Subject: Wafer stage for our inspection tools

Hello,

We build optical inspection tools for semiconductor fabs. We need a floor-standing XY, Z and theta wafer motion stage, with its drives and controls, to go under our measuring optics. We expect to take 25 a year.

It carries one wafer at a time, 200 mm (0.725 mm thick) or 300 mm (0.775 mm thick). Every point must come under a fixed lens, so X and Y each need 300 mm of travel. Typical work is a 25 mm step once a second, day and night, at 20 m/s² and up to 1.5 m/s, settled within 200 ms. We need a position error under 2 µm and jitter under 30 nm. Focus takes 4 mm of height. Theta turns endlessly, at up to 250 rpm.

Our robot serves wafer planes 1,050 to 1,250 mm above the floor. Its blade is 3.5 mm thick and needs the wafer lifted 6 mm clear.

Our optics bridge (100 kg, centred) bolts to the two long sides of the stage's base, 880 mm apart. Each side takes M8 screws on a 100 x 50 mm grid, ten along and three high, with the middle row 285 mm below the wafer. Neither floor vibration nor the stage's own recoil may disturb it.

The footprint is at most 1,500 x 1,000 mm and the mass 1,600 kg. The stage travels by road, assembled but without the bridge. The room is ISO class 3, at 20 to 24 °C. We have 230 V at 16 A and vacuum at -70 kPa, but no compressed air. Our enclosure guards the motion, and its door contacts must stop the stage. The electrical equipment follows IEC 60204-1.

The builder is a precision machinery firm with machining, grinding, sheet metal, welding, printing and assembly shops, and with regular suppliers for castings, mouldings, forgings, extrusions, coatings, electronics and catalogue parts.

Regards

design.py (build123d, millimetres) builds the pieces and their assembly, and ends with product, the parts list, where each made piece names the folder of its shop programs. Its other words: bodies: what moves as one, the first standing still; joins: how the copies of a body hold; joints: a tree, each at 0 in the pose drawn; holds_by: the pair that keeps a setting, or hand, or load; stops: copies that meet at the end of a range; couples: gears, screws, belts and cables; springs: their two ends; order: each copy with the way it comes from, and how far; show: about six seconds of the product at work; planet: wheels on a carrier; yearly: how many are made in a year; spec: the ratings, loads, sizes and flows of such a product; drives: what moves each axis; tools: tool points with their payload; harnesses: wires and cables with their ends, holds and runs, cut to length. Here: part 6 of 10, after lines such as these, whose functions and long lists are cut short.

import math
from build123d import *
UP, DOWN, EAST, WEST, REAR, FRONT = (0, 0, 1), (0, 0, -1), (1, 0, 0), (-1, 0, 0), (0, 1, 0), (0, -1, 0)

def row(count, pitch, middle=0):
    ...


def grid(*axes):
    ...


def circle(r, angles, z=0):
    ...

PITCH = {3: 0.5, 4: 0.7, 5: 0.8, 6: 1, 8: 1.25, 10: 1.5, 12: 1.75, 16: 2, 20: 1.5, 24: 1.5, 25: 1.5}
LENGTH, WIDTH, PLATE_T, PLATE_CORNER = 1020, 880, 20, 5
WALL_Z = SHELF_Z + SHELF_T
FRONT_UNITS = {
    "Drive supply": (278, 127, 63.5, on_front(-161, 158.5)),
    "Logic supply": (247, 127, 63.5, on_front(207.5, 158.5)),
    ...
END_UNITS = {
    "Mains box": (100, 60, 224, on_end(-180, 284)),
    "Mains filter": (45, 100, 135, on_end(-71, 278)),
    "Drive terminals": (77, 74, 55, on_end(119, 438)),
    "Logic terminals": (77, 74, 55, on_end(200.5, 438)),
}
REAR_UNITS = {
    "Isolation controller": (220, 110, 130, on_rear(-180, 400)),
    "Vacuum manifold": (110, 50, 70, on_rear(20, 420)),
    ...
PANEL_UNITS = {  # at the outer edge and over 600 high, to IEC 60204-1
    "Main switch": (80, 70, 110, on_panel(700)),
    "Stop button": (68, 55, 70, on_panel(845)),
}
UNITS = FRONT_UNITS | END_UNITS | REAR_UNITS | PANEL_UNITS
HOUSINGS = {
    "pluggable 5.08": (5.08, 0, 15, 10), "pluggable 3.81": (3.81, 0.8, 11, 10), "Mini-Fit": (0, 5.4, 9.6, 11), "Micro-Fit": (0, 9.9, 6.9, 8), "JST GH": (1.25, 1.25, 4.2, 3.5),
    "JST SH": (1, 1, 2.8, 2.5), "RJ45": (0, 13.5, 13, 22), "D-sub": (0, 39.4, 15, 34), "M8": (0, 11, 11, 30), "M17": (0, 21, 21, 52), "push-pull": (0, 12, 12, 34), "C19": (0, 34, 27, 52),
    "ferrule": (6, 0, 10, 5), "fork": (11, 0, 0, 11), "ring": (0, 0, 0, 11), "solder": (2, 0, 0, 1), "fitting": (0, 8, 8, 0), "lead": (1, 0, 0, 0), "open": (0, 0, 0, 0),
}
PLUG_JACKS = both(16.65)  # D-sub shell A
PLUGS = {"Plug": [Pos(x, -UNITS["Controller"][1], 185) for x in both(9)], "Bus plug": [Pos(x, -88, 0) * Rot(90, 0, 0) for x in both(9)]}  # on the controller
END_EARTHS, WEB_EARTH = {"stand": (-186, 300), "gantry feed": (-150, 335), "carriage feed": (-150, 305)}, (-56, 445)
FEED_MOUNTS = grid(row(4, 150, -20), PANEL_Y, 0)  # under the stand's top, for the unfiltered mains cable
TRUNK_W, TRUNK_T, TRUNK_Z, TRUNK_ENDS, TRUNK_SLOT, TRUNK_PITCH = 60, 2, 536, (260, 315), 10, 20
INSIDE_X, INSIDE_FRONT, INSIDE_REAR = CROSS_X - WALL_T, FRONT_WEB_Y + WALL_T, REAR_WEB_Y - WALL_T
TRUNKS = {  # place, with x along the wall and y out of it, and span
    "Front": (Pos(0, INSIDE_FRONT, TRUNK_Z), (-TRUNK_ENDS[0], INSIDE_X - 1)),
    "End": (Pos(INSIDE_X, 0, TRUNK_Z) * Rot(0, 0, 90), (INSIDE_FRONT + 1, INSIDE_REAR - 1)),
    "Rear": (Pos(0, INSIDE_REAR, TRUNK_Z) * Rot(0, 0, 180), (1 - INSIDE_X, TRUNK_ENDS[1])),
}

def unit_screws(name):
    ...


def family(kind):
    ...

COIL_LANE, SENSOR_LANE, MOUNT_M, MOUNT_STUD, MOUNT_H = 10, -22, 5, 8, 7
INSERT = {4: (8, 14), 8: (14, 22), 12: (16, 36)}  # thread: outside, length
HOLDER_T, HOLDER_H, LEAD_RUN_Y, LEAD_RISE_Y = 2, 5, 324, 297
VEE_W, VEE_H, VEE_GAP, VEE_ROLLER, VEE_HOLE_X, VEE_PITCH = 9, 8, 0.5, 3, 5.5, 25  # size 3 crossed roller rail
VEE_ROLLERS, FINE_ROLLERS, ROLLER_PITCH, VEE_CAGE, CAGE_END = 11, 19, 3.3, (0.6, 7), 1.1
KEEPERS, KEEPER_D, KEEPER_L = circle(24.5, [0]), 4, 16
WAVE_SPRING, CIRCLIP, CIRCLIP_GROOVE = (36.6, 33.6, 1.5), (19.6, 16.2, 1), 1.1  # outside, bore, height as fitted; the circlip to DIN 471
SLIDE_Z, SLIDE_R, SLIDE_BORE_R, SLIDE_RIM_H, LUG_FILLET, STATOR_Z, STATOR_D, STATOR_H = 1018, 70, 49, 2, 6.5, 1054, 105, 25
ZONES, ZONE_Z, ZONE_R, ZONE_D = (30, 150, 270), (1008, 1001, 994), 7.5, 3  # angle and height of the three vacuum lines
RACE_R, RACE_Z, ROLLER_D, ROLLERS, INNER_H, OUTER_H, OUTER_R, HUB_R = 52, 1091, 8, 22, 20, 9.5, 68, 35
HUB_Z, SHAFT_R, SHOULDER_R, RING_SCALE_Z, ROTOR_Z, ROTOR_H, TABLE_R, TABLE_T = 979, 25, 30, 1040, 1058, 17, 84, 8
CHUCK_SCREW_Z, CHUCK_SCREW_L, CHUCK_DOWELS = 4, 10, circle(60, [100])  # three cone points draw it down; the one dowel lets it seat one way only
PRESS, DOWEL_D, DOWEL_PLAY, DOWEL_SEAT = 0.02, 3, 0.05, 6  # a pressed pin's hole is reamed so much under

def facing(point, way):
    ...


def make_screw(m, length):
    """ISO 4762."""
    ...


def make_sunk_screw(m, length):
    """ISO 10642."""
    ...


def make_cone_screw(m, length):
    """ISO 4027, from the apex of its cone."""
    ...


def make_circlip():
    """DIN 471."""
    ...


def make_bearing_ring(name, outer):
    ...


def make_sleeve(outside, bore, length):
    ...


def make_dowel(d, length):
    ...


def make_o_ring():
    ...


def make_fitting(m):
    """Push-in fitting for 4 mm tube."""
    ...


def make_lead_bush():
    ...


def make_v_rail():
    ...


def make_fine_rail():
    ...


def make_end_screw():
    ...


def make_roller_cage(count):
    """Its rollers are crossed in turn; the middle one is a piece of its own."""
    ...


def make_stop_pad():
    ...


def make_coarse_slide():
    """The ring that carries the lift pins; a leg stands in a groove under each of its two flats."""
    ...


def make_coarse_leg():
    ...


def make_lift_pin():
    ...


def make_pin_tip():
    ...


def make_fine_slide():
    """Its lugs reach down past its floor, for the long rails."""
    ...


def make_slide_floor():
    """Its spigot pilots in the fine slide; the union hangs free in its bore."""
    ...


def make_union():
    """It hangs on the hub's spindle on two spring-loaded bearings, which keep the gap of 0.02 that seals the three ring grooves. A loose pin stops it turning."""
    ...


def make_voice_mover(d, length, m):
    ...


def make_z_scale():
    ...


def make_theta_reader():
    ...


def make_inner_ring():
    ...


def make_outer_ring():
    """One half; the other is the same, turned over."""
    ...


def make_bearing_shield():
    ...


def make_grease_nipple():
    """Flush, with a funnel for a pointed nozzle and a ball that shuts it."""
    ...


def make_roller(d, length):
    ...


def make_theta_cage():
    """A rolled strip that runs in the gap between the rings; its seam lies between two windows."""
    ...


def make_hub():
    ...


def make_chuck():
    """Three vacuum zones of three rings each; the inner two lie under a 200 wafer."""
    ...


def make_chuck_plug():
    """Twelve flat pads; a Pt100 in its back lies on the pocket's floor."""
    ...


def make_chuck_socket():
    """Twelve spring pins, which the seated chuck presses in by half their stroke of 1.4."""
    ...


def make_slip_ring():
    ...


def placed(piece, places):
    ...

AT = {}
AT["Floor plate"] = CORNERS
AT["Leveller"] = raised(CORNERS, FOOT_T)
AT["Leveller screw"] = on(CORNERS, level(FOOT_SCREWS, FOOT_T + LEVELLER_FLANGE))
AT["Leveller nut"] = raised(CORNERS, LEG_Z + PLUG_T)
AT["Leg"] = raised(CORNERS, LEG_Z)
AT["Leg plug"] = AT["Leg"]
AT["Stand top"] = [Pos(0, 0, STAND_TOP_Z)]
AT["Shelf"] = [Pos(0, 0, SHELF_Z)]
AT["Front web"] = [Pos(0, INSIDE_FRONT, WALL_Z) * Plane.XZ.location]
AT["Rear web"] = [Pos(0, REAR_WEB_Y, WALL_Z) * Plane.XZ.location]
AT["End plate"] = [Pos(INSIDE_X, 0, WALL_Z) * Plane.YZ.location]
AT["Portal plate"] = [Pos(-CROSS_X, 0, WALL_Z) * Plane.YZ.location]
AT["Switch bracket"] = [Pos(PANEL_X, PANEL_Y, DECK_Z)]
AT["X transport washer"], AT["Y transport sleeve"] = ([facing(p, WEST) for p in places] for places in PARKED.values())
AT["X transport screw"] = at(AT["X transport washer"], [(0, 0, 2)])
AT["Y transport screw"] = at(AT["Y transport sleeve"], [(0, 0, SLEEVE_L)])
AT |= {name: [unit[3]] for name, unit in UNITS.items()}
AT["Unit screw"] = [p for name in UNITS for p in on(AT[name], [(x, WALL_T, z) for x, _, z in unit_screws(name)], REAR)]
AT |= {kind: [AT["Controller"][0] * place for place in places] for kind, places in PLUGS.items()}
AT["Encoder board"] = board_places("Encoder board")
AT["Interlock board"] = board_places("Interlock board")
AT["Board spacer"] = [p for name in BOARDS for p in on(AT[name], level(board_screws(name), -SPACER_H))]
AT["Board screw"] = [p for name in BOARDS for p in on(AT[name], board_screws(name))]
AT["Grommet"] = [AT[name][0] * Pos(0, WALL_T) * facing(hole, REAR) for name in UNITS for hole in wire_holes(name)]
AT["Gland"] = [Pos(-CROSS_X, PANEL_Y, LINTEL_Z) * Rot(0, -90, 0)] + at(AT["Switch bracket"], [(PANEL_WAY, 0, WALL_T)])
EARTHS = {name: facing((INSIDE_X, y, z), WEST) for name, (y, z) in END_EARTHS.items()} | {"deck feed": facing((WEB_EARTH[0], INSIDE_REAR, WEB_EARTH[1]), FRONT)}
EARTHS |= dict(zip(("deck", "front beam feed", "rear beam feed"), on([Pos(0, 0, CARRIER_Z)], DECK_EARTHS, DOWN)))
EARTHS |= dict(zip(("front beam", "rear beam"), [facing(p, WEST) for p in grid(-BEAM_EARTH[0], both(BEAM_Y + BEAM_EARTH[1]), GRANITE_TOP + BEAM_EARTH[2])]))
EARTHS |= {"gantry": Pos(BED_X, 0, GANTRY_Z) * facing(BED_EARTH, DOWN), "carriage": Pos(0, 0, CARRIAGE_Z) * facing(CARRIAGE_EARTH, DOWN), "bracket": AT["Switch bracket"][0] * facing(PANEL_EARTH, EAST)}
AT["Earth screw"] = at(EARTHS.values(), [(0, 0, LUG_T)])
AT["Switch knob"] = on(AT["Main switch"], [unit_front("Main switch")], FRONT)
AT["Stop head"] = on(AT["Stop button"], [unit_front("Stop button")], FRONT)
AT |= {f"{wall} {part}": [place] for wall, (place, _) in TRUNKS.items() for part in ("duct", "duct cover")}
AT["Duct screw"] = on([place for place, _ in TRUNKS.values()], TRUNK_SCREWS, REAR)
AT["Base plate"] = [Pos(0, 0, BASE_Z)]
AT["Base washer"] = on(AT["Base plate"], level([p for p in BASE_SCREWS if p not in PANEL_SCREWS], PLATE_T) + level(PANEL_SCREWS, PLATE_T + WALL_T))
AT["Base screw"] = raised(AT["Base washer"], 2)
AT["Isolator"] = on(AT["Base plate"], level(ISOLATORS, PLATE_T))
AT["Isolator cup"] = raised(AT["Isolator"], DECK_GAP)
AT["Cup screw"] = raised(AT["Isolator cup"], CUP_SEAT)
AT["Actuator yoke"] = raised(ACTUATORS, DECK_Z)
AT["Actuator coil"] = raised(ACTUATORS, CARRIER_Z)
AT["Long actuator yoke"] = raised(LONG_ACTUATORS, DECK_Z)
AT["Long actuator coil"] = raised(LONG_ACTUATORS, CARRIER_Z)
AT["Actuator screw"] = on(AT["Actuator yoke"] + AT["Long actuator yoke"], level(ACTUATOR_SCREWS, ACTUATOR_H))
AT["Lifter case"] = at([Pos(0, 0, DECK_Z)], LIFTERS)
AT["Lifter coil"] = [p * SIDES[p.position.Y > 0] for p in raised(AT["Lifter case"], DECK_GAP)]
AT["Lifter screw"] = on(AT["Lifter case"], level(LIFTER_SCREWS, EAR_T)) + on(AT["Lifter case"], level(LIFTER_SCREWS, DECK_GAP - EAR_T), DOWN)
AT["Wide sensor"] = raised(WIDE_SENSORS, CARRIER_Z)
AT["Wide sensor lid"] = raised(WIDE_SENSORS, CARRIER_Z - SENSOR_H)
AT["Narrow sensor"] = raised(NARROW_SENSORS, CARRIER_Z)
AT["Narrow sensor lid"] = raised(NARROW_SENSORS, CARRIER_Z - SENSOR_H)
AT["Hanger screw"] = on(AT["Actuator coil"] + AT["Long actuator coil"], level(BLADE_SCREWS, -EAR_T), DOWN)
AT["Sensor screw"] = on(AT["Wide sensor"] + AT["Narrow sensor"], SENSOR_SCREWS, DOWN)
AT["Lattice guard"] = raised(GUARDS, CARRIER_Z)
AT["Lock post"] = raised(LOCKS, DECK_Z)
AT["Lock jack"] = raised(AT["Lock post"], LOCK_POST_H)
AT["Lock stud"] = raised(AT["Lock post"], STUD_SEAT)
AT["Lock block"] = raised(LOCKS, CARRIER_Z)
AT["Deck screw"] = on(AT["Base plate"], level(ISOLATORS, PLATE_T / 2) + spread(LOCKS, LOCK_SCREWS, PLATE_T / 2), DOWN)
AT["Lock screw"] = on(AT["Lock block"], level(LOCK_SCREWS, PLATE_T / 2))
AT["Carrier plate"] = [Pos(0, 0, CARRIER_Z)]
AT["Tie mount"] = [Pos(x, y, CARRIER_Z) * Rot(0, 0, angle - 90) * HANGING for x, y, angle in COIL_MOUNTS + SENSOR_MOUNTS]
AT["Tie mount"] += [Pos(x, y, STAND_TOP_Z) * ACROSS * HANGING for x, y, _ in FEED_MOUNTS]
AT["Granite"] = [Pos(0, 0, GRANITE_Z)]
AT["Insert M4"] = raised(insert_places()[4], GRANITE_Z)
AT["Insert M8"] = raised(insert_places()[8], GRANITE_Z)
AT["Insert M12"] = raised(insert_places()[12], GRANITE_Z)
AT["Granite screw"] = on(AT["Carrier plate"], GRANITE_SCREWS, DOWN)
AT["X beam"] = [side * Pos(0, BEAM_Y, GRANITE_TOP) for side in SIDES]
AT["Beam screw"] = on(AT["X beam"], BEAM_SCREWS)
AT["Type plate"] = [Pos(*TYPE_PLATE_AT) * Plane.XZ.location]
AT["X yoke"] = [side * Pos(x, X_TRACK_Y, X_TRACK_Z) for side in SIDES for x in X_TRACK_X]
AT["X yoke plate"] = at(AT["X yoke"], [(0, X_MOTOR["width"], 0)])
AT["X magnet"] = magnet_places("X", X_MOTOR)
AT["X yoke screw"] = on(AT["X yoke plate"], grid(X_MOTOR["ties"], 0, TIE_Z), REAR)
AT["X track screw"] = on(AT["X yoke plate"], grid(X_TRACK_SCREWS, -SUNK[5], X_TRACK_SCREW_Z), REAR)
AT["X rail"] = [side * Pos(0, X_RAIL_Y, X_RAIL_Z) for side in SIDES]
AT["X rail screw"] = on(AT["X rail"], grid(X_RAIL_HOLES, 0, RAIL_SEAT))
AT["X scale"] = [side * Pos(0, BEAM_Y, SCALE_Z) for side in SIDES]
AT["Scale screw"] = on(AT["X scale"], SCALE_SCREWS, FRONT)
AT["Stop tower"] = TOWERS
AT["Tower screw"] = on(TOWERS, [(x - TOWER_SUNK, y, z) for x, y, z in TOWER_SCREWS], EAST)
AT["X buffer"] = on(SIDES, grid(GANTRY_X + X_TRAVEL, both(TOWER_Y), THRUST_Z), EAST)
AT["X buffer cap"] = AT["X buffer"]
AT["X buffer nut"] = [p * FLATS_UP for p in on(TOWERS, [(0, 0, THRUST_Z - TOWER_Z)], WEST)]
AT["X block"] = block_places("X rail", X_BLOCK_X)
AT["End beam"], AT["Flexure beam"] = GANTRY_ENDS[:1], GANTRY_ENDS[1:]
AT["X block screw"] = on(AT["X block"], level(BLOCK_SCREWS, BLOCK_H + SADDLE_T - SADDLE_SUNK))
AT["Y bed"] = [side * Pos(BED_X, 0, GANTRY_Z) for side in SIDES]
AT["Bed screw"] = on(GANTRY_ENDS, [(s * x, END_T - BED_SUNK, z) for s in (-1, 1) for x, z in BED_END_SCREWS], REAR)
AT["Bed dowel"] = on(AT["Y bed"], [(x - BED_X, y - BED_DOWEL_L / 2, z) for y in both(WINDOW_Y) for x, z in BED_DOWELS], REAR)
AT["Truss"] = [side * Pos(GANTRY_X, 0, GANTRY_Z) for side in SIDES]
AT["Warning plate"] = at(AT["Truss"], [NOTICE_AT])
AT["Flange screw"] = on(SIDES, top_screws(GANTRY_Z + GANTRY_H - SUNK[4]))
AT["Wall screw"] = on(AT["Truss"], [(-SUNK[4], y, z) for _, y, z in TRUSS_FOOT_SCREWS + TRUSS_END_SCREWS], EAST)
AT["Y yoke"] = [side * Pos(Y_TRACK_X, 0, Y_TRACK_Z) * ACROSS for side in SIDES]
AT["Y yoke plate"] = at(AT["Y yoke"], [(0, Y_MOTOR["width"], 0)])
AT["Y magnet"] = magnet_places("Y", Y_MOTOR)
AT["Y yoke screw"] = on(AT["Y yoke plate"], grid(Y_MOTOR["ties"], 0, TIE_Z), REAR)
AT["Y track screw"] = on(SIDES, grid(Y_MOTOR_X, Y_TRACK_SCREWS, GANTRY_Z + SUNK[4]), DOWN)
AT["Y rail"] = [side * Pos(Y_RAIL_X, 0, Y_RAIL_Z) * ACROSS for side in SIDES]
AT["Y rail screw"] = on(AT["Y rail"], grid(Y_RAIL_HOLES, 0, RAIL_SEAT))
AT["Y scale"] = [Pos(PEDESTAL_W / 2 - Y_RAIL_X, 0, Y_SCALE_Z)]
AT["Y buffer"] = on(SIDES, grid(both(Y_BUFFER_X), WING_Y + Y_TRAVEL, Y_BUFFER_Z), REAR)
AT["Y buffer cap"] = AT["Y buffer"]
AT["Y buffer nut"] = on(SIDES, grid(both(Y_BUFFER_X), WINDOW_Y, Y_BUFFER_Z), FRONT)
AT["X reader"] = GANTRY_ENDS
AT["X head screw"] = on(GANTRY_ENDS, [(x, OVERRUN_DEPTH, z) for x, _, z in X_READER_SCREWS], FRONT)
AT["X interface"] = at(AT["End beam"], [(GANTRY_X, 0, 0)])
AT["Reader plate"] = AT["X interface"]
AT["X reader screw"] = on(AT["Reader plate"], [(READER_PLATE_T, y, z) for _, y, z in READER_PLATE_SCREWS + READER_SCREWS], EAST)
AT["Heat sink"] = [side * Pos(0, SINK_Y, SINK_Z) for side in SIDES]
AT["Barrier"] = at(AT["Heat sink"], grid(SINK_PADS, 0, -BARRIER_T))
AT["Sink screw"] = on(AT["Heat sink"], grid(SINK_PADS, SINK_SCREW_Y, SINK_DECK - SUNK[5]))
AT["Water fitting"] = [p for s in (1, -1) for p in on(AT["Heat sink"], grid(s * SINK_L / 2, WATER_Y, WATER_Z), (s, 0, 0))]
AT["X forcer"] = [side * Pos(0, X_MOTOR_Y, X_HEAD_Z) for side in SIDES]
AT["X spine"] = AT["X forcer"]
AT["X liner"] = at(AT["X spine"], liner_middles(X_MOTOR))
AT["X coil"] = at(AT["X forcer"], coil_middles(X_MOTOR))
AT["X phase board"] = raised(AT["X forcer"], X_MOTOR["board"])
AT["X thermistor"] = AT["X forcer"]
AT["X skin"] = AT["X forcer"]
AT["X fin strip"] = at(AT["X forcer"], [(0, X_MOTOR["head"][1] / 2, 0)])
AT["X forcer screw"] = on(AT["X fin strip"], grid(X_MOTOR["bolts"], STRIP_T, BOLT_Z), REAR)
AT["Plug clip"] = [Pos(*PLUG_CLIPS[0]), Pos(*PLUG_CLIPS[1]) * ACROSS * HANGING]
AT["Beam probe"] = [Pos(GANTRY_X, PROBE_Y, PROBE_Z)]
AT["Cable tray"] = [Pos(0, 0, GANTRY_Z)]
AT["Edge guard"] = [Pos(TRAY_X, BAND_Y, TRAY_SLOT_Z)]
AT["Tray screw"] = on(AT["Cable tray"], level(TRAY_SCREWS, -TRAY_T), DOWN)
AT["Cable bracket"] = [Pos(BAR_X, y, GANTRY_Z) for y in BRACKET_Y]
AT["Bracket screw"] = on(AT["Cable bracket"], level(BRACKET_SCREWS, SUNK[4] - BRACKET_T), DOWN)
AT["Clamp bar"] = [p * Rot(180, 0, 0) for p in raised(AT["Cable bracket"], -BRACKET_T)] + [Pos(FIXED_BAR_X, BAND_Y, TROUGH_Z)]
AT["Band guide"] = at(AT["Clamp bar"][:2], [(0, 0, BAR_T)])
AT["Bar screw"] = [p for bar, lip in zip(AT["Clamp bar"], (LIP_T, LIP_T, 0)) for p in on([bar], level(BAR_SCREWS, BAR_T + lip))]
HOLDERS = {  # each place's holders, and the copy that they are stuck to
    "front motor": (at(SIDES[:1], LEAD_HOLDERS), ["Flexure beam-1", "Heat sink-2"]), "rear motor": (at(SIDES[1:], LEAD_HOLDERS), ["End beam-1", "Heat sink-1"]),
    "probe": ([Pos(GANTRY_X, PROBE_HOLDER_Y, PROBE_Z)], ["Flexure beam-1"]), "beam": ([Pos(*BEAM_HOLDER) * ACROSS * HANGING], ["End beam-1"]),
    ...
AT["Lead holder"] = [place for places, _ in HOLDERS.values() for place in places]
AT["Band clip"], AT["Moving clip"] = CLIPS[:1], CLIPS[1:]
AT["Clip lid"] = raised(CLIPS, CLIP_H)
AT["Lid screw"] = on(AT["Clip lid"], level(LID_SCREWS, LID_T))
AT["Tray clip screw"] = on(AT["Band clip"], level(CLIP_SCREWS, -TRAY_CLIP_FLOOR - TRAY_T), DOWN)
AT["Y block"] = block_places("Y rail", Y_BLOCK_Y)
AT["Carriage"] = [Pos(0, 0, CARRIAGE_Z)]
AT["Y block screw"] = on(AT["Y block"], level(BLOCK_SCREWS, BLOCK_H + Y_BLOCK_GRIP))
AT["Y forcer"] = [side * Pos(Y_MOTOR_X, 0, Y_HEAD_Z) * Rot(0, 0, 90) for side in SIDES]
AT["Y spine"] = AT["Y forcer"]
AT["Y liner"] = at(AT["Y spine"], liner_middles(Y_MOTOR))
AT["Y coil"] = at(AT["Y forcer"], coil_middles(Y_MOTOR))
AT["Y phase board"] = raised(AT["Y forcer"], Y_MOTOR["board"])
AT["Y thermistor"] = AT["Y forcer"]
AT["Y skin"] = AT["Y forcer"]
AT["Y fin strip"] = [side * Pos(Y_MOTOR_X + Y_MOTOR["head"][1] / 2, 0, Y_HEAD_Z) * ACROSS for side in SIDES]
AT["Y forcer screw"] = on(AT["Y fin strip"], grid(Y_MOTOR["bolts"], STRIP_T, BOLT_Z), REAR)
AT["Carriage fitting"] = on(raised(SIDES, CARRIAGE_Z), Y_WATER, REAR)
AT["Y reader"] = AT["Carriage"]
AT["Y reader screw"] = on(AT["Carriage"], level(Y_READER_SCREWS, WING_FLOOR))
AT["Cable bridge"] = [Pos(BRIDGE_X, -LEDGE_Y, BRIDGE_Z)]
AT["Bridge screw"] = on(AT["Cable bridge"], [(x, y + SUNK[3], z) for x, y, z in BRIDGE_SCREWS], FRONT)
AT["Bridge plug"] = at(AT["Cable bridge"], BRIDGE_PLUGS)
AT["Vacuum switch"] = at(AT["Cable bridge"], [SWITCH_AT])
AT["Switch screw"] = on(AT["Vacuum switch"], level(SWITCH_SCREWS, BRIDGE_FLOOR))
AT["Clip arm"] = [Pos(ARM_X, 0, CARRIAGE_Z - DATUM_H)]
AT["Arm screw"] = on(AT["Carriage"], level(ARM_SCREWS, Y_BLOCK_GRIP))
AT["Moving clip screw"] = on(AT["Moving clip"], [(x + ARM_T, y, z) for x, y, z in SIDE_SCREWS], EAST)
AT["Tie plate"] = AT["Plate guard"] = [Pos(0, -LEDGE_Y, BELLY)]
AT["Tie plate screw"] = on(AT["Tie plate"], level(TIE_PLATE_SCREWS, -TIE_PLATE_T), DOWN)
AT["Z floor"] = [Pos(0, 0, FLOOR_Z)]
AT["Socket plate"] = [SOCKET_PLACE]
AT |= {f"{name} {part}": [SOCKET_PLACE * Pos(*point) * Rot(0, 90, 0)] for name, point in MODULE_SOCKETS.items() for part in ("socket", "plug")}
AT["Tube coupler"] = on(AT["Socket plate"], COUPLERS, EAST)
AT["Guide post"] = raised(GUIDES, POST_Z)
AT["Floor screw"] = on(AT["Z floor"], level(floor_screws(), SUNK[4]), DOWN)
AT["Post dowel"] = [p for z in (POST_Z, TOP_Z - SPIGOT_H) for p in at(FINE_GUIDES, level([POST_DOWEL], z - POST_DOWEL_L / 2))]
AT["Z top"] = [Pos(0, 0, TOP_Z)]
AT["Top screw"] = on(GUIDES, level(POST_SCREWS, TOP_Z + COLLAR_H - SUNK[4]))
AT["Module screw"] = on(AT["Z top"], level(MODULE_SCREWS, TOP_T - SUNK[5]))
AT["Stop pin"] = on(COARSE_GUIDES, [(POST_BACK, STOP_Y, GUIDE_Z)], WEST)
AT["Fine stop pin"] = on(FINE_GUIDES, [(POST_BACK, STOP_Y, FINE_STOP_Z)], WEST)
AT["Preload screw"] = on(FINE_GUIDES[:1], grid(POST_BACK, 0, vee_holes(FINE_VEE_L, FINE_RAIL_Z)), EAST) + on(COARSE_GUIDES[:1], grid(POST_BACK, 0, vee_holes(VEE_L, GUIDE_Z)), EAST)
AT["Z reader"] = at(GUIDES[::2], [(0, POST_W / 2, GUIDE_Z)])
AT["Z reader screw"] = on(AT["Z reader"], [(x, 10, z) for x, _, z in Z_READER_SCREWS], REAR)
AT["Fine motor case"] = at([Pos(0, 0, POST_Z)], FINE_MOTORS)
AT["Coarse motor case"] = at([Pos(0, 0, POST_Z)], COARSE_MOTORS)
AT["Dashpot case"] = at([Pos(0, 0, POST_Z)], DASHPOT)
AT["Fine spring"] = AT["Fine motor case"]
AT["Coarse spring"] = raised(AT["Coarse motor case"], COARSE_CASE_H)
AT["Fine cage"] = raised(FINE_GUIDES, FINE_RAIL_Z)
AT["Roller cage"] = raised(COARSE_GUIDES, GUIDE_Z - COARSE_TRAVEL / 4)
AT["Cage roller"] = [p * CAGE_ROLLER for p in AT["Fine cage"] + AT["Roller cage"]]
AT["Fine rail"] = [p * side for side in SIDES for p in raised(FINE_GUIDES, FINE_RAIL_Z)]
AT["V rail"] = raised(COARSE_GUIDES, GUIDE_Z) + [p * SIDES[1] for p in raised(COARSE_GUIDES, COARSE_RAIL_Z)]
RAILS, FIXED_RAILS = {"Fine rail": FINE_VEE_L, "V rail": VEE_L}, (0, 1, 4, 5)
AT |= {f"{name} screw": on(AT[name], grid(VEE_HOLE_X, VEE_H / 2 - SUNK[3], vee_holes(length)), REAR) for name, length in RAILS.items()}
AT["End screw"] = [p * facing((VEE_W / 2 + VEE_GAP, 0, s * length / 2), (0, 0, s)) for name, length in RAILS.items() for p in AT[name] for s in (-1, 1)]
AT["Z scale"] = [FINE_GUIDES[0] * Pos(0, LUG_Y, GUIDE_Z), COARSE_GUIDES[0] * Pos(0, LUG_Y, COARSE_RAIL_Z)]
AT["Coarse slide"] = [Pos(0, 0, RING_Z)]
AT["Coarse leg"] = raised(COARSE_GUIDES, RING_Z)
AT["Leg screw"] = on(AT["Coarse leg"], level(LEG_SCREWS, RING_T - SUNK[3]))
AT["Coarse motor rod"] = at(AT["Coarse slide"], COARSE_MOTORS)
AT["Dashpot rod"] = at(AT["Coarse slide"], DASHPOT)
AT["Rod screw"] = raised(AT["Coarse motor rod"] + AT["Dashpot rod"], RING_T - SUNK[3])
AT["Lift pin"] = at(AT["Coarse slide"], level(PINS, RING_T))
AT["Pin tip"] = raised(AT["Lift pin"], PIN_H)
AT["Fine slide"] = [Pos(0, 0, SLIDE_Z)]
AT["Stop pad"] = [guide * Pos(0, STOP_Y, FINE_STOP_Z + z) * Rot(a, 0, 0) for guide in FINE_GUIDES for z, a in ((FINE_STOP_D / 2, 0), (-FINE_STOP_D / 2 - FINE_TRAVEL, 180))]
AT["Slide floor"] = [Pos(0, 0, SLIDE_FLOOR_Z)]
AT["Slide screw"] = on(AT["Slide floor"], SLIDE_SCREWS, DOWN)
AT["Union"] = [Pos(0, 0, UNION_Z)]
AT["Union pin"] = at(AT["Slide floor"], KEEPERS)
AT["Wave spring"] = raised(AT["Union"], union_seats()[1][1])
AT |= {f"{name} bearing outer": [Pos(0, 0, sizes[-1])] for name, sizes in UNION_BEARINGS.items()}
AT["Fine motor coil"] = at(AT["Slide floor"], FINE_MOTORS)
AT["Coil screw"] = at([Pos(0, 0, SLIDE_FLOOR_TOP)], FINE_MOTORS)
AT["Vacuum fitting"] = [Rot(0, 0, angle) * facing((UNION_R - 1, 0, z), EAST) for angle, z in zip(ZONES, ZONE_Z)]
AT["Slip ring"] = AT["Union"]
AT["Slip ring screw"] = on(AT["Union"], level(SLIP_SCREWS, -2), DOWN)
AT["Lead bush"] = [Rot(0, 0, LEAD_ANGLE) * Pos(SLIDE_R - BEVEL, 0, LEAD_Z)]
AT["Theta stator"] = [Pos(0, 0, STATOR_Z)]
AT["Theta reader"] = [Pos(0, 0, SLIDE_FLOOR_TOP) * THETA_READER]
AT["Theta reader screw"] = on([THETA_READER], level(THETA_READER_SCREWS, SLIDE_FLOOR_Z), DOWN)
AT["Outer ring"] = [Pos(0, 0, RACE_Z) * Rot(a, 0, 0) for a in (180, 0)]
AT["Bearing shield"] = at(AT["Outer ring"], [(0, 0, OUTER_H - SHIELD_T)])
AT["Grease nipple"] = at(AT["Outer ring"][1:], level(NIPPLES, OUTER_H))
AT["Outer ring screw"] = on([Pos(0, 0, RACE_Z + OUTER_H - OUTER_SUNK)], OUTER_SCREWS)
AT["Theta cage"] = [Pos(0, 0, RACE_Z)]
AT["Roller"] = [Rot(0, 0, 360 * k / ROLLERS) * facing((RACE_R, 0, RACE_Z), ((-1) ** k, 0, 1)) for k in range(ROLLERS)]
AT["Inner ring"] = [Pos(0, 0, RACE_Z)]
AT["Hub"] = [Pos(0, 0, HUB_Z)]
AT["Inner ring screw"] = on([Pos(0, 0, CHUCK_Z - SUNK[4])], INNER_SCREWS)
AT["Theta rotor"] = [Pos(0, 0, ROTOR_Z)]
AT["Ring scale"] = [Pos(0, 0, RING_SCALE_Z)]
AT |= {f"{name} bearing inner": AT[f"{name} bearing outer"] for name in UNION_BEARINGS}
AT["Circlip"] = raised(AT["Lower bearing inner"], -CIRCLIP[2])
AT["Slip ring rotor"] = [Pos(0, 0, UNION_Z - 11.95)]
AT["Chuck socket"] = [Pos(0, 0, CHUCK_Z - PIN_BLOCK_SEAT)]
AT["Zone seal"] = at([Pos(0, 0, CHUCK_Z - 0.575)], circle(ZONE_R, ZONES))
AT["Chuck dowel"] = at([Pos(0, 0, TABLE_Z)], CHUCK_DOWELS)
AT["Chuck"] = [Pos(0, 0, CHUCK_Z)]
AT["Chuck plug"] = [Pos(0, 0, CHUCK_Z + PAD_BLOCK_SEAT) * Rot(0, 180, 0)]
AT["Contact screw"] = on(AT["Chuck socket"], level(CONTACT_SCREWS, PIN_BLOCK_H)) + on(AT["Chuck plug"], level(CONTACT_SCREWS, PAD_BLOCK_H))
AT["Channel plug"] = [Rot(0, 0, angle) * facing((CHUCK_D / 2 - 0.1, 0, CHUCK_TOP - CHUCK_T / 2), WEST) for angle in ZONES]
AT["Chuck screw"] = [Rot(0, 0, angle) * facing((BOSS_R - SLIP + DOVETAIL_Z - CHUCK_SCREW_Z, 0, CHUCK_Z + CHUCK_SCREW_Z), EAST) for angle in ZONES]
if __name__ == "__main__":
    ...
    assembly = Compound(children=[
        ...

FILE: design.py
        *placed(make_roller_cage(VEE_ROLLERS), AT["Roller cage"]),  # Roller cage
        *placed(make_roller(VEE_ROLLER, VEE_ROLLER - 0.2), AT["Cage roller"]),  # Cage roller
        *placed(make_fine_rail(), AT["Fine rail"]),  # Fine rail
        *placed(make_screw(3, 10), AT["Fine rail screw"]),  # Fine rail screw
        *placed(make_v_rail(), AT["V rail"]),  # V rail
        *placed(make_screw(3, 10), AT["V rail screw"]),  # V rail screw
        *placed(make_end_screw(), AT["End screw"]),  # End screw
        *placed(make_z_scale(), AT["Z scale"]),  # Z scale
        *placed(make_coarse_slide(), AT["Coarse slide"]),  # Coarse slide
        *placed(make_coarse_leg(), AT["Coarse leg"]),  # Coarse leg
        *placed(make_screw(3, 8), AT["Leg screw"]),  # Leg screw
        *placed(make_voice_mover(8, 80, 3), AT["Coarse motor rod"]),  # Coarse motor rod
        *placed(make_voice_mover(5, 80, 3), AT["Dashpot rod"]),  # Dashpot rod
        *placed(make_screw(3, 10), AT["Rod screw"]),  # Rod screw
        *placed(make_lift_pin(), AT["Lift pin"]),  # Lift pin
        *placed(make_pin_tip(), AT["Pin tip"]),  # Pin tip
        *placed(make_fine_slide(), AT["Fine slide"]),  # Fine slide
        *placed(make_stop_pad(), AT["Stop pad"]),  # Stop pad
        *placed(make_slide_floor(), AT["Slide floor"]),  # Slide floor
        *placed(make_screw(4, 12), AT["Slide screw"]),  # Slide screw
        *placed(make_union(), AT["Union"]),  # Union
        *placed(make_bearing_ring("Lower", outer=True), AT["Lower bearing outer"]),  # Lower bearing outer
        *placed(make_bearing_ring("Upper", outer=True), AT["Upper bearing outer"]),  # Upper bearing outer
        *placed(make_dowel(KEEPER_D, KEEPER_L), AT["Union pin"]),  # Union pin
        *placed(make_sleeve(*WAVE_SPRING), AT["Wave spring"]),  # Wave spring
        *placed(make_voice_mover(32, 28, 4), AT["Fine motor coil"]),  # Fine motor coil
        *placed(make_screw(4, 12), AT["Coil screw"]),  # Coil screw
        *placed(make_fitting(5), AT["Vacuum fitting"]),  # Vacuum fitting
        *placed(make_slip_ring(), AT["Slip ring"]),  # Slip ring
        *placed(make_screw(3, 8), AT["Slip ring screw"]),  # Slip ring screw
        *placed(make_sleeve(STATOR_D, 70, STATOR_H), AT["Theta stator"]),  # Theta stator
        *placed(make_lead_bush(), AT["Lead bush"]),  # Lead bush
        *placed(make_theta_reader(), AT["Theta reader"]),  # Theta reader
        *placed(make_sunk_screw(3, 12), AT["Theta reader screw"]),  # Theta reader screw
        *placed(make_outer_ring(), AT["Outer ring"]),  # Outer ring
        *placed(make_bearing_shield(), AT["Bearing shield"]),  # Bearing shield
        *placed(make_grease_nipple(), AT["Grease nipple"]),  # Grease nipple
        *placed(make_screw(4, 25), AT["Outer ring screw"]),  # Outer ring screw
        *placed(make_theta_cage(), AT["Theta cage"]),  # Theta cage
        *placed(make_roller(ROLLER_D, ROLLER_D - 0.3), AT["Roller"]),  # Roller
        *placed(make_inner_ring(), AT["Inner ring"]),  # Inner ring
        *placed(make_hub(), AT["Hub"]),  # Hub
        *placed(make_screw(4, 12), AT["Inner ring screw"]),  # Inner ring screw
        *placed(make_sleeve(68.6, 2 * SHAFT_R, ROTOR_H), AT["Theta rotor"]),  # Theta rotor
        *placed(make_sleeve(68, 2 * SHAFT_R, 10), AT["Ring scale"]),  # Ring scale
        *placed(make_bearing_ring("Lower", outer=False), AT["Lower bearing inner"]),  # Lower bearing inner
        *placed(make_bearing_ring("Upper", outer=False), AT["Upper bearing inner"]),  # Upper bearing inner
        *placed(make_circlip(), AT["Circlip"]),  # Circlip
        *placed(make_sleeve(5.96, 3.5, 21), AT["Slip ring rotor"]),  # Slip ring rotor
        *placed(make_chuck_socket(), AT["Chuck socket"]),  # Chuck socket
        *placed(make_o_ring(), AT["Zone seal"]),  # Zone seal
        *placed(make_dowel(DOWEL_D, 12), AT["Chuck dowel"]),  # Chuck dowel
        *placed(make_chuck(), AT["Chuck"]),  # Chuck
        *placed(make_chuck_plug(), AT["Chuck plug"]),  # Chuck plug
        *placed(make_sunk_screw(3, 8), AT["Contact screw"]),  # Contact screw
        *placed(make_dowel(ZONE_D - 0.04, 5), AT["Channel plug"]),  # Channel plug
        *placed(make_cone_screw(4, CHUCK_SCREW_L), AT["Chuck screw"]),  # Chuck screw
    ])


# The product

STEEL, ALUMINIUM = "mild steel S235", "aluminium 6061-T6"
POWDER, NICKEL, BRIGHT, BLACK, CASE = "#d2d0ce paint", "#a39c8c nickel", "stainless steel", "black plastic", "#6c6c6e paint"
SATIN, POLISHED, HARDCOAT, DARK = "#cfc8c6 anodised aluminium", "#8e8c8c polished aluminium", "#77757a anodised aluminium", "black anodised aluminium"


def made(name, material, finish, **more):
    return {"folder": name.lower().replace(" ", "_"), "material": material, "finish": finish, **more}


def bought(name, finish, grams, **more):
    return {"bought": name, "finish": finish, "grams": grams, **more}


def standard(name):
    return {"bought": name, "finish": BRIGHT}


def female(points, way, m, depth):
    return [{"male": False, "d": m, "pitch": PITCH[m], "from": p, "to": tuple(Vector(p) + Vector(way) * depth)} for p in points]


def male(point, way, m, length):
    return [thread | {"male": True} for thread in female([point], way, m, length)]


def buffer_thread(m, front, back):
    return male((0, 0, front), UP, m, back - front - 12)

def unit_threads(name):
    """Those of its fixing screws, and of its plugs' jack screws."""
    jacks = [Plane(place * facing((0, 0, z), REAR)) for place in sum(PLUGS.values(), []) for z in PLUG_JACKS if name == "Controller"]
    return female(unit_screws(name), FRONT, 4, 10) + [thread for jack in jacks for thread in female([tuple(jack.origin)], jack.z_dir, 3, 6)]


def copies(*names, share=(0, 1)):
    """The copies of these pieces; share (k, n): only the k-th of n equal shares."""
    k, n = share
    return [f"{name}-{i + 1}" for name in names for i in range(len(AT[name]) * k // n, len(AT[name]) * (k + 1) // n)]


def between(first, last):
    """The copies of all pieces from first to last, as they stand in AT."""
    names = list(AT)
    return copies(*names[names.index(first):names.index(last) + 1])


def joined(name, hosts, how):
    return [[copy, host, how] for k, host in enumerate(hosts) for copy in copies(name, share=(k, len(hosts)))]


def put(names, way=None, travel=0):
    return [{"put": [names] if isinstance(names, str) else names} | ({"from": way, "travel": travel} if way else {})]


def group(name, *steps):
    return [{"group": name, "steps": sum(steps, [])}]


def place_of(copy):
    name, _, number = copy.rpartition("-")
    return AT[name][int(number) - 1]


def heading(copy, way):
    place = place_of(copy)
    return tuple(round(v, 4) + 0 for v in (place * Pos(*way)).position - place.position)


def fit(name, travel, way=UP, share=(0, 1), only=None, unit=None):
    """Steps that bring the copies in from way, in the piece's own coordinates; unit: the other part of a bought unit."""
    ways = {}
    for copy in [f"{name}-{k}" for k in only] if only else copies(name, share=share):
        ways.setdefault(heading(copy, way), []).extend([copy, copy.replace(name, unit)] if unit else [copy])
    return [step for way, names in ways.items() for step in put(names, way, travel)]


def led(name, path, only=None):
    """Steps that bring the copies in round corners; path gives the moves outward, from a copy's x and y."""
    return [{"put": [f"{name}-{k}"], "path": path(place.position.X, place.position.Y)} for k, place in enumerate(AT[name], 1) if not only or k in only]


def by_aisle(rise):
    """Out of the deck, between the guards and the corner actuators."""
    return lambda x, y: [(0, 0, rise), (math.copysign(85, x), 0, 0), (0, math.copysign(250, y) - y, 0), (x, 0, 0)]


def from_union(x, y):
    """Out of the module, under a slide screw's head or round a guide post."""
    if x > 1:
        return [(x / 2, y / 2, 0), (0, 0, -5), (6 * x, 6 * y, 0)]
    return [(2 * x, 2 * y, 0), (3 * x + 2 * y, 3 * y - 2 * x, 0) if x < -1 else (4 * x, 4 * y, 0)]


def track(axis, k):
    n = len(AT[f"{axis} yoke"])
    yoke, plate = f"{axis} yoke-{k + 1}", f"{axis} yoke plate-{k + 1}"
    on_plate, on_yoke = ((20, FRONT), (40, REAR)) if axis == "X" else ((560, EAST),) * 2
    return (group(f"{axis} magnet plate {k + 1}", put(plate), fit(f"{axis} magnet", *on_plate, (2 * k + 1, 2 * n)))
            + group(f"{axis} track {k + 1}", put(yoke), fit(f"{axis} magnet", *on_yoke, (2 * k, 2 * n)),
                    put(f"@{axis} magnet plate {k + 1}", heading(yoke, REAR), 40), fit(f"{axis} yoke screw", 20, share=(k, n))))


def forcer(axis, k):
    """Thermistors and coils are soldered to their board through the spine and laid in the mould, the resin is cast round them from above, and the blade is wrapped."""
    return group(f"{axis} coil unit {k + 1}", put(f"{axis} spine-{k + 1}"), fit(f"{axis} liner", 20, DOWN, (k, 2)), put(f"{axis} phase board-{k + 1}", UP, 20),
                 put(f"{axis} thermistor-{k + 1}", DOWN, 30), fit(f"{axis} coil", 30, DOWN, (k, 2)), [{"put": [f"{axis} forcer-{k + 1}"], "in_place": "poured"}], put(f"{axis} skin-{k + 1}", DOWN, 90))


def forcer_fitted(axis, k):
    return (put(f"@{axis} coil unit {k + 1}", heading(f"{axis} fin strip-{k + 1}", REAR), 50) + fit(f"{axis} fin strip", 30, REAR, (k, 2))
            + fit(f"{axis} forcer screw", 50, share=(k, 2)))


def rail_set(*numbers):
    """Z rails, the four fine ones counted first, each with its two end screws and its fixing screws."""
    return [copy for k in numbers for copy in [copies(*RAILS)[k]] + copies("End screw", share=(k, 8)) + copies(f"{list(RAILS)[k // 4]} screw", share=(k % 4, 4))]


def v_rail(k):
    rail, _, _, *screws = rail_set(k)
    return group(f"rail {k + 1}", put(rail), fit("End screw", 10, share=(k, 8))) + put(f"@rail {k + 1}", heading(rail, REAR), 20) + put(screws, heading(rail, REAR), 15)


def by_portal(names, way, travel=40, drop=None):
    """Steps that bring copies in through the portal, over the shelf and under the lintel, to the inside of a wall."""
    low = [copy for copy in names if place_of(copy).position.Z < WALL_Z + 3 * travel]
    inward, outside = tuple(travel * v for v in way), (-900, 0, 0)
    steps = [{"put": low, "path": [inward, outside]}, {"put": [copy for copy in names if copy not in low], "path": [inward, (0, 0, -(drop or 2 * travel)), outside]}]
    return [step for step in steps if step["put"]]


def duct_fitted(wall):
    """Those on the webs slide along their mitres."""
    inward, k = heading(f"{wall} duct-1", REAR), list(TRUNKS).index(wall)
    return by_portal([f"{wall} duct-1"], (-1, inward[1], 0), 25, 150) + by_portal(copies("Duct screw", share=(k, len(TRUNKS))), inward, 75)


def units_fitted(units, inward):
    """The units of one wall or the bracket; a wall's screws come from between the webs."""
    owners, handles = [name for name in UNITS for _ in unit_screws(name)], {"Main switch": "Switch knob", "Stop button": "Stop head"}
    screws = [screw for screw, owner in zip(copies("Unit screw"), owners) if owner in units]
    bring = put if units is PANEL_UNITS else by_portal
    return [step for name in units for step in fit(name, 220, FRONT, unit=handles.get(name))] + bring(screws, inward, 20)


def earth_screw(name):
    return f"Earth screw-{list(EARTHS).index(name) + 1}"


def earthed(*names):
    return fit("Earth screw", 20, only=[list(EARTHS).index(name) + 1 for name in names])


def holders(*names):
    """The copies of the lead holders at these places."""
    owners = [name for name, (places, _) in HOLDERS.items() for _ in places]
    return [copy for copy, owner in zip(copies("Lead holder"), owners) if owner in names]


def stuck(*names):
    return [step for copy in holders(*names) for step in put(copy, heading(copy, EAST), 20)]


def guide(k):
    outward = heading(f"Guide post-{k + 1}", EAST)
    return put([CAGE_COPIES[k], f"Cage roller-{k + 1}"], outward, 40) + put(f"@post {k + 1}", outward, 50) + fit("Floor screw", 20, only=(2 * k + 1, 2 * k + 2))


CAGE_COPIES = copies("Fine cage", "Roller cage")
DECK_MOUNTS, STAND_MOUNTS = copies("Tie mount")[:-len(FEED_MOUNTS)], copies("Tie mount")[-len(FEED_MOUNTS):]
PANEL_GROMMETS = [k + 1 for k, place in enumerate(AT["Grommet"]) if place.position.X < -LENGTH / 2]
ORDER = [
    *group("stand", put("Stand top-1"), put("End plate-1", DOWN, 30), put("Portal plate-1", DOWN, 30), put(["Front web-1", "Rear web-1"], DOWN, 460), put("Shelf-1", DOWN, 30),
           fit("Leg", 520, DOWN), fit("Leg plug", 40, DOWN)),
    *put(copies("Floor plate")), *fit("Leveller", 30), *fit("Leveller screw", 50), *put("@stand", UP, 80),
    *[{"put": [nut], "path": [(0, 0, 30), tuple(100 * v for v in heading(nut, EAST))]} for nut in copies("Leveller nut")],
    *duct_fitted("End"), *duct_fitted("Front"), *duct_fitted("Rear"),
    *[step for k, grommet in enumerate(copies("Grommet")) if k + 1 not in PANEL_GROMMETS for step in by_portal([grommet], heading(grommet, UP))],
    *units_fitted(END_UNITS, WEST), *units_fitted(FRONT_UNITS, REAR), *units_fitted(REAR_UNITS, FRONT),
    *[step for kind in PLUGS for step in fit(kind, 30, FRONT)],
    *by_portal(STAND_MOUNTS, DOWN, 30), *stuck("controller"), *earthed(*END_EARTHS, "deck feed"), *fit("Gland", 40, only=[1]), *fit("X transport washer", 150), *fit("X transport screw", 270), *fit("Y transport sleeve", 150), *fit("Y transport screw", 150),
    *fit("Board spacer", 110), *fit("Encoder board", 110), *fit("Interlock board", 110), *fit("Board screw", 110),

    *group("lower deck", put("Base plate-1"), fit("Lock post", 30), fit("Deck screw", 40, only=range(5, 13)), fit("Actuator yoke", 120), fit("Long actuator yoke", 120),
           fit("Actuator screw", 130), fit("Lifter case", 130, unit="Lifter coil"), led("Lifter screw", by_aisle(30), range(1, 9)), fit("Lock jack", 70), fit("Lock stud", 110)),
    *group("switches", put("Switch bracket-1"), fit("Grommet", 20, only=PANEL_GROMMETS), fit("Gland", 20, only=[2]), units_fitted(PANEL_UNITS, EAST), earthed("bracket")),
    *put("@lower deck", UP, 50), *put("@switches", WEST, 100), *fit("Base washer", 130), *fit("Base screw", 170),
    *[step for k in range(1, 5) for step in group(f"mount {k}", put(f"Isolator-{k}"), put(f"Isolator cup-{k}", UP, 100), put(f"Cup screw-{k}", UP, 40))],
    *group("upper deck", put("Carrier plate-1"), put([f"@mount {k}" for k in range(1, 5)], DOWN, 30), fit("Actuator coil", 30, DOWN), fit("Long actuator coil", 130, DOWN),
           fit("Hanger screw", 140), fit("Lattice guard", 130, DOWN), fit("Wide sensor", 130, DOWN, unit="Wide sensor lid"), fit("Narrow sensor", 130, DOWN, unit="Narrow sensor lid"),
           fit("Sensor screw", 140), earthed("deck", "front beam feed", "rear beam feed"), put(DECK_MOUNTS, DOWN, 20)),
    *put("@upper deck", UP, 150), *led("Deck screw", lambda x, y: [(0, 0, -70), (0, y / 2, 0)], range(1, 5)), *led("Lifter screw", by_aisle(-30), range(9, 17)),
    *fit("Lock block", 80, EAST), *fit("Lock screw", 40),
    *group("granite", put("Granite-1"), *[fit(f"Insert M{m}", 40) for m in INSERT]),
    *put("@granite", UP, 50),
    *led("Granite screw", lambda x, y: [(0, 0, -50), (x / 4, 0, 0)]),

    *fit("X beam", 30), *fit("Beam screw", 130), *earthed("front beam", "rear beam"), *fit("Type plate", 10), *fit("X rail", 30), *fit("X rail screw", 30), *fit("X scale", 30, FRONT), *fit("Scale screw", 15),
    *fit("X block", 400, EAST),
    *[step for k in range(4) for step in track("X", k) + put(f"@X track {k + 1}", UP, 110)], *fit("X track screw", 60),

    *[step for k in range(2) for step in track("Y", k) + forcer("Y", k) + forcer("X", k)],
    *[step for k in range(2) for step in group(f"bed {k + 1}", put(f"Y bed-{k + 1}"), fit("Bed dowel", 20, DOWN, (2 * k, 4)), fit("Bed dowel", 20, UP, (2 * k + 1, 4)),
                                               fit("Y scale", 30, EAST) if k else [], fit("Y rail", 30, share=(k, 2)), fit("Y rail screw", 30, share=(k, 2)),
                                               fit("Y block", 300, EAST, (k, 2)), put(f"@Y track {k + 1}", UP, 80), fit("Y track screw", 30, share=(k, 2)))],
    *[step for k in range(2) for step in group(f"sink {k + 1}", put(f"Heat sink-{k + 1}"), forcer_fitted("X", k),
                                               fit("Water fitting", 20, share=(k, 4)), fit("Water fitting", 20, share=(k + 2, 4)))],
    *group("carriage", put("Carriage-1"), forcer_fitted("Y", 0), forcer_fitted("Y", 1), fit("Carriage fitting", 40), fit("Y reader", 50, DOWN), fit("Y reader screw", 60),
           fit("Cable bridge", 20, FRONT), fit("Bridge screw", 30), fit("Bridge plug", 40, DOWN), fit("Vacuum switch", 40, DOWN), fit("Switch screw", 40), earthed("carriage"), stuck("belly"),
           fit("Clip arm", 30, DOWN), fit("Arm screw", 70), fit("Moving clip", 30, WEST), fit("Moving clip screw", 30), fit("Tie plate", 30, DOWN), fit("Tie plate screw", 20), fit("Plate guard", 60, DOWN)),
    *group("gantry", put("End beam-1"), put("@bed 1", FRONT, 50), put("@bed 2", FRONT, 50), put("Flexure beam-1", FRONT, 50), fit("Bed screw", 60),
           stuck("beam", "bed"), fit("X reader", 50, REAR), led("X head screw", lambda x, y: [(0, -math.copysign(50, y), 0), (0, 0, 200)]), earthed("gantry"),
           fit("Y buffer", 90, DOWN, unit="Y buffer cap"), fit("Y buffer nut", 50), put("@carriage", UP, 150), fit("Y block screw", 70),
           fit("Truss", 150), fit("Warning plate", 10), fit("Flange screw", 20), fit("Wall screw", 20),
           fit("X interface", 40, EAST), fit("Reader plate", 20, EAST), fit("X reader screw", 15),
           fit("Cable tray", 30, DOWN), fit("Tray screw", 50), fit("Edge guard", 20, EAST), stuck("tray"), fit("Plug clip", 20, EAST), fit("Band clip", 30), fit("Tray clip screw", 15), fit("Clip lid", 160), fit("Lid screw", 160),
           fit("Cable bracket", 50, DOWN), fit("Bracket screw", 50), fit("Clamp bar", 30, only=[1]), fit("Band guide", 20, only=[1]), fit("Bar screw", 30, share=(0, 3))),
    # The gantry is lowered beside its place, so that the X heads' conditioner passes the rail block
    {"put": ["@gantry"], "path": [(0, 0, 2), (35, 0, 0), (0, 0, 200)]}, *fit("X block screw", 70), {"put": ["Clamp bar-3"], "path": [(0, 0, 30), (300, 0, 0)]}, *fit("Bar screw", 20, share=(2, 3)),
    *fit("Clamp bar", 30, only=[2]), *fit("Band guide", 20, only=[2]),
    {"put": copies("Bar screw", share=(1, 3)), "path": [(0, 0, -40), (-800, 0, 0)]},
    *fit("Barrier", 60), *put("@sink 1", UP, 130), *put("@sink 2", UP, 130), *fit("Sink screw", 70), *stuck("front motor", "rear motor", "probe"), *fit("Beam probe", 30, EAST),

    *group("bearing", put("Inner ring-1"), fit("Theta cage", 20), *[put(f"Roller-{k + 1}", circle(1, [360 * k / ROLLERS])[0], 20) for k in range(ROLLERS)], fit("Outer ring", 20),
           fit("Bearing shield", 10), fit("Grease nipple", 10)),

    # Each bearing is pressed on to the spindle by its inner ring; the outer rings slide in the union
    *group("hub", put("Hub-1"), fit("Theta rotor", 100, DOWN), fit("Ring scale", 75, DOWN), fit("Chuck dowel", 20), fit("Upper bearing inner", 60, DOWN, unit="Upper bearing outer"),
           fit("Wave spring", 60, DOWN), fit("Union", 60, DOWN), fit("Lower bearing inner", 20, DOWN, unit="Lower bearing outer"), fit("Circlip", 20, DOWN),
           fit("Chuck socket", 20), fit("Contact screw", 20, only=[1])),
    *group("chuck", put("Chuck-1"), fit("Channel plug", 20, DOWN), fit("Chuck plug", 20), fit("Contact screw", 20, only=[2])),
    *group("fine slide", put("Fine slide-1"), fit("Stop pad", 20, EAST), v_rail(2), v_rail(3), fit("Z scale", 10, REAR, only=[1]), fit("Theta stator", 40), fit("Lead bush", 20, EAST), put("@bearing", UP, 20),
           fit("Outer ring screw", 30)),
    *group("coarse slide", put("Coarse slide-1"), fit("Coarse leg", 20, DOWN), fit("Leg screw", 20),
           v_rail(6), v_rail(7), fit("Z scale", 10, REAR, only=[2]), fit("Lift pin", 20), fit("Pin tip", 10)),
    *group("slide floor", put("Slide floor-1"), fit("Union pin", 20), fit("Theta reader", 20), fit("Theta reader screw", 40)),
    *[step for k, (rail, pin) in enumerate(zip(FIXED_RAILS, copies("Fine stop pin", "Stop pin")))
      for step in group(f"post {k + 1}", put(f"Guide post-{k + 1}"), v_rail(rail), put(pin, heading(pin, DOWN), 35))],
    *group("sockets", put("Socket plate-1"), fit("Motor socket", 20), fit("Signal socket", 20), fit("Tube coupler", 30)),
    *group("module", put("Z floor-1"), fit("Fine motor case", 30, unit="Fine motor coil"),
           fit("Coarse motor case", 50, unit="Coarse motor rod"), fit("Dashpot case", 110, unit="Dashpot rod"), fit("Floor screw", 20, only=range(9, 15)),
           fit("Fine spring", 110), fit("Coarse spring", 50), put("@slide floor", UP, 100), fit("Coil screw", 80), put("@fine slide", UP, 110), fit("Slide screw", 90),
           guide(0), guide(1), fit("Post dowel", 20, DOWN, (0, 2)), fit("Post dowel", 40, UP, (1, 2)), put("@coarse slide", UP, 120), fit("Rod screw", 50),
           put("@hub", UP, 140), fit("Inner ring screw", 30), led("Vacuum fitting", from_union),
           guide(2), guide(3), fit("Preload screw", 20), fit("Z reader", 40, EAST), fit("Z reader screw", 17),
           fit("Slip ring", 60, DOWN, unit="Slip ring rotor"), fit("Slip ring screw", 60),
           put("@sockets", heading("Socket plate-1", EAST), 40), fit("Floor screw", 20, only=(15, 16)), fit("Z top", 50), fit("Top screw", 60)),
    *put("@module", UP, 200), *fit("Module screw", 50),
    *[{"put": [plug], "path": [tuple(12 * v for v in heading(plug, UP)), (0, -100, 0), (0, 0, 150)]} for plug in copies("Motor plug", "Signal plug")],
    *fit("Zone seal", 20), *put("@chuck", UP, 20),
    *led("Chuck screw", lambda x, y: [(x / 2, y / 2, 0), (0, math.copysign(120, y), 0), (0, 0, 50)]),

    *fit("Stop tower", 30, EAST), *fit("Tower screw", 100), *fit("X buffer", 150, unit="X buffer cap"), *fit("X buffer nut", 70),
    *[step for wall in TRUNKS for step in by_portal([f"{wall} duct cover-1"], heading(f"{wall} duct-1", REAR), 20, 90)],
]



ENDS, HOLDS, SPOTS = {}, {}, {}  # SPOTS: where the free length starts
SINGLE_ENDS, BEND, BARREL_Z = ("ferrule", "fork", "solder", "lead"), 35, 3
WALLS, ALONG, TRUNK_FLOOR = tuple(TRUNKS), {"Front": EAST, "End": REAR, "Rear": EAST}, TRUNK_Z - TRUNK_W / 2
# Each harness has a lane of its own in the ducts: depth and height
LANES = {"mains": (45, 517), "supplies": (28, 519), "control": (10, 517), "links": (11, 533), "bus": (26, 535), "isolation link": (5, 545), "command": (11, 533),
         "stage power": (42, 541), "stage signals": (21, 552), "tubes": (50, 530), "deck coils": (15, 551), "deck sensors": (44, 552)}
SWEEP, WIRE_REACH, CABLE_REACH = 40, 17, 30  # how far before its slot a cable leaves the bundle; how far in front of its plug a branch turns toward it
KEYED = {"pluggable 5.08": "coding pins", "pluggable 3.81": "coding pins", "M8": "label", "JST GH": "label", "RJ45": "label", "D-sub": "label"}
CODE = ("white", "brown", "green", "yellow", "grey", "pink", "blue", "red", "black", "violet", "grey-pink", "red-blue")  # DIN 47100
MAINS_COLOURS, MOTOR_COLOURS, DC_COLOURS, LOGIC_COLOURS = ("brown", "blue", "green-yellow"), ("brown", "black", "grey", "green-yellow"), ("red", "black"), ("blue", "blue-white")


def xyz(point):
    return [round(c, 2) + 0 for c in Vector(point)]


def spot(place, point):
    return (place * Pos(*point)).position


def turn(place, way):
    return spot(place, way) - place.position


def polar(r, angle, z):
    return circle(r, [angle], z)[0]


def end(name, copy, kind, point, out, row=None, **more):
    """A plug or a set of wire ends, in the product's frame."""
    base = family(kind)
    ENDS[name] = {"by": base if base in SINGLE_ENDS else kind, "at": xyz(point), "out": xyz(out)} | ({"on": copy} if copy else {}) | ({"row": xyz(row)} if row else {}) | more
    if base in KEYED:
        ENDS[name]["keyed"] = KEYED[base]
    if base in SINGLE_ENDS and "pins" not in more:
        ENDS[name]["pitch"] = HOUSINGS[base][0]
    SPOTS[name] = Vector(point) + Vector(out) * (0 if "drawn" in more else HOUSINGS[base][3])
    return name


def end_on(name, copy, kind, point, out, row=None, place=None, **more):
    """The same, in the frame of its copy or of another place."""
    place = place or place_of(copy)
    return end(name, copy, kind, spot(place, point), turn(place, out), row and turn(place, row), **more)


def cluster(name, copy, kind, point, out, count, pitch, face=None):
    """Leads or solder cups that stand close together, in a square grid."""
    side = math.ceil(math.sqrt(count))
    places = grid(row(side, pitch), row(math.ceil(count / side), pitch), 0)[:count]
    return end(name, copy, kind, point, out, pins={str(k): xyz(spot(facing(point, face or out), p)) for k, p in enumerate(places, 1)}, **{"fitted_in_place": True} if kind == "solder" else {})


def ring(name, host, out, **more):
    """Under an earth screw; its wire starts clear of the face."""
    lug = end(f"{name} earth", host, "ring M6", EARTHS[name].position, out, turn(EARTHS[name], UP), **more)
    SPOTS[lug] += turn(EARTHS[name], UP) * BARREL_Z
    return lug


def plug_pair(name, kind, point, out, harnesses, copy=None, **more):
    """An in-line pair; the first harness leaves it toward out."""
    sides = [f"{name} {side}" for side in ("plug", "socket")]
    for k, side in enumerate(sides):
        end(side, copy, kind, point, Vector(out) * (-1) ** k, mates=f"{harnesses[1 - k]}.{sides[1 - k]}", **more)
    return sides


def ahead(name, reach):
    return SPOTS[name] + Vector(ENDS[name]["out"]) * reach


def into(name, reach):
    return [ahead(name, reach), name]


def hold(name, point, along, **how):
    """Without how, it is a loose breakout."""
    HOLDS[name], SPOTS[name] = {"at": xyz(point), "along": xyz(along)} | how, Vector(point)
    return name


def tie(copy, d, **more):
    """On a lead holder or tie mount, round a bundle d across."""
    place = place_of(copy)
    return hold(copy.lower().replace("-", " "), spot(place, ((MOUNT_H if copy.startswith("Tie") else HOLDER_H) + d / 2, 0, 0)), turn(place, REAR), tie=copy, **more)


def way_length(points, bend):
    """Along the points, with their corners rounded."""
    legs = [b - a for a, b in zip(points, points[1:])]
    room = [leg.length / (1 if k in (0, len(legs) - 1) else 2) for k, leg in enumerate(legs)]
    length = sum(leg.length for leg in legs)
    for k, (a, b) in enumerate(zip(legs, legs[1:])):
        half = math.radians(a.get_angle(b)) / 2
        if half > 0.01:
            length -= 2 * min(bend * math.tan(half), *room[k:k + 2]) * (1 - half / math.tan(half))
    return length


def inside(wall, u, depth, z):
    """u: the product's x or y along the wall; depth: off its inner face."""
    return Vector({"Front": (u, INSIDE_FRONT + depth, z), "End": (INSIDE_X - depth, u, z), "Rear": (u, INSIDE_REAR - depth, z)}[wall])


def depth_off(wall, point):
    return {"Front": point.Y - INSIDE_FRONT, "End": INSIDE_X - point.X, "Rear": INSIDE_REAR - point.Y}[wall]


def nearest_wall(point):
    return min(WALLS, key=lambda wall: depth_off(wall, point))


def duct_of(points):
    """The duct in which most of a way lies, if there is one."""
    steps = [a + (b - a) * (k / n) for a, b in zip(points, points[1:]) for n in [math.ceil((b - a).length / 5)] for k in range(n)]
    starts = {"Front": -TRUNK_ENDS[0], "End": 0, "Rear": -TRUNK_ENDS[1]}
    walls = [wall for p in steps for wall in [nearest_wall(p)] if abs(p.Z - TRUNK_Z) < TRUNK_W / 2 and p.X > starts[wall] and depth_off(wall, p) < TRUNK_W]
    return next((f"{wall} duct-1" for wall in WALLS if walls.count(wall) > 0.52 * len(steps)), None)


def run(*via, length=None, slack=0, bend=BEND, hangs=False, **words):
    """One run from each name to the next. What lies in a duct or is dressed follows its points; all else is cut to their length, and drawn tight between two holds."""
    names, runs = [k for k, item in enumerate(via) if isinstance(item, str)], []
    for a, b in zip(names, names[1:]):
        points = [SPOTS[via[a]], *map(Vector, via[a + 1:b]), SPOTS[via[b]]]
        duct, way = not hangs and duct_of(points), way_length(points, bend) + slack
        cut = 0 if duct or words.get("dressed") else length or (math.ceil(way) if b > a + 1 else round(way, 1))
        runs.append({"via": [via[a], cut, *map(xyz, points[1:-1]), via[b]]} | ({"in": duct} if duct else words))
    return runs


def dressed(*via, **words):
    return run(*via, dressed=True, **words)


def covered(runs, cover, *names):
    """The runs that touch these holds get a cover."""
    return [stretch | {"cover": cover} if any(name in stretch["via"] for name in names) else stretch for stretch in runs]
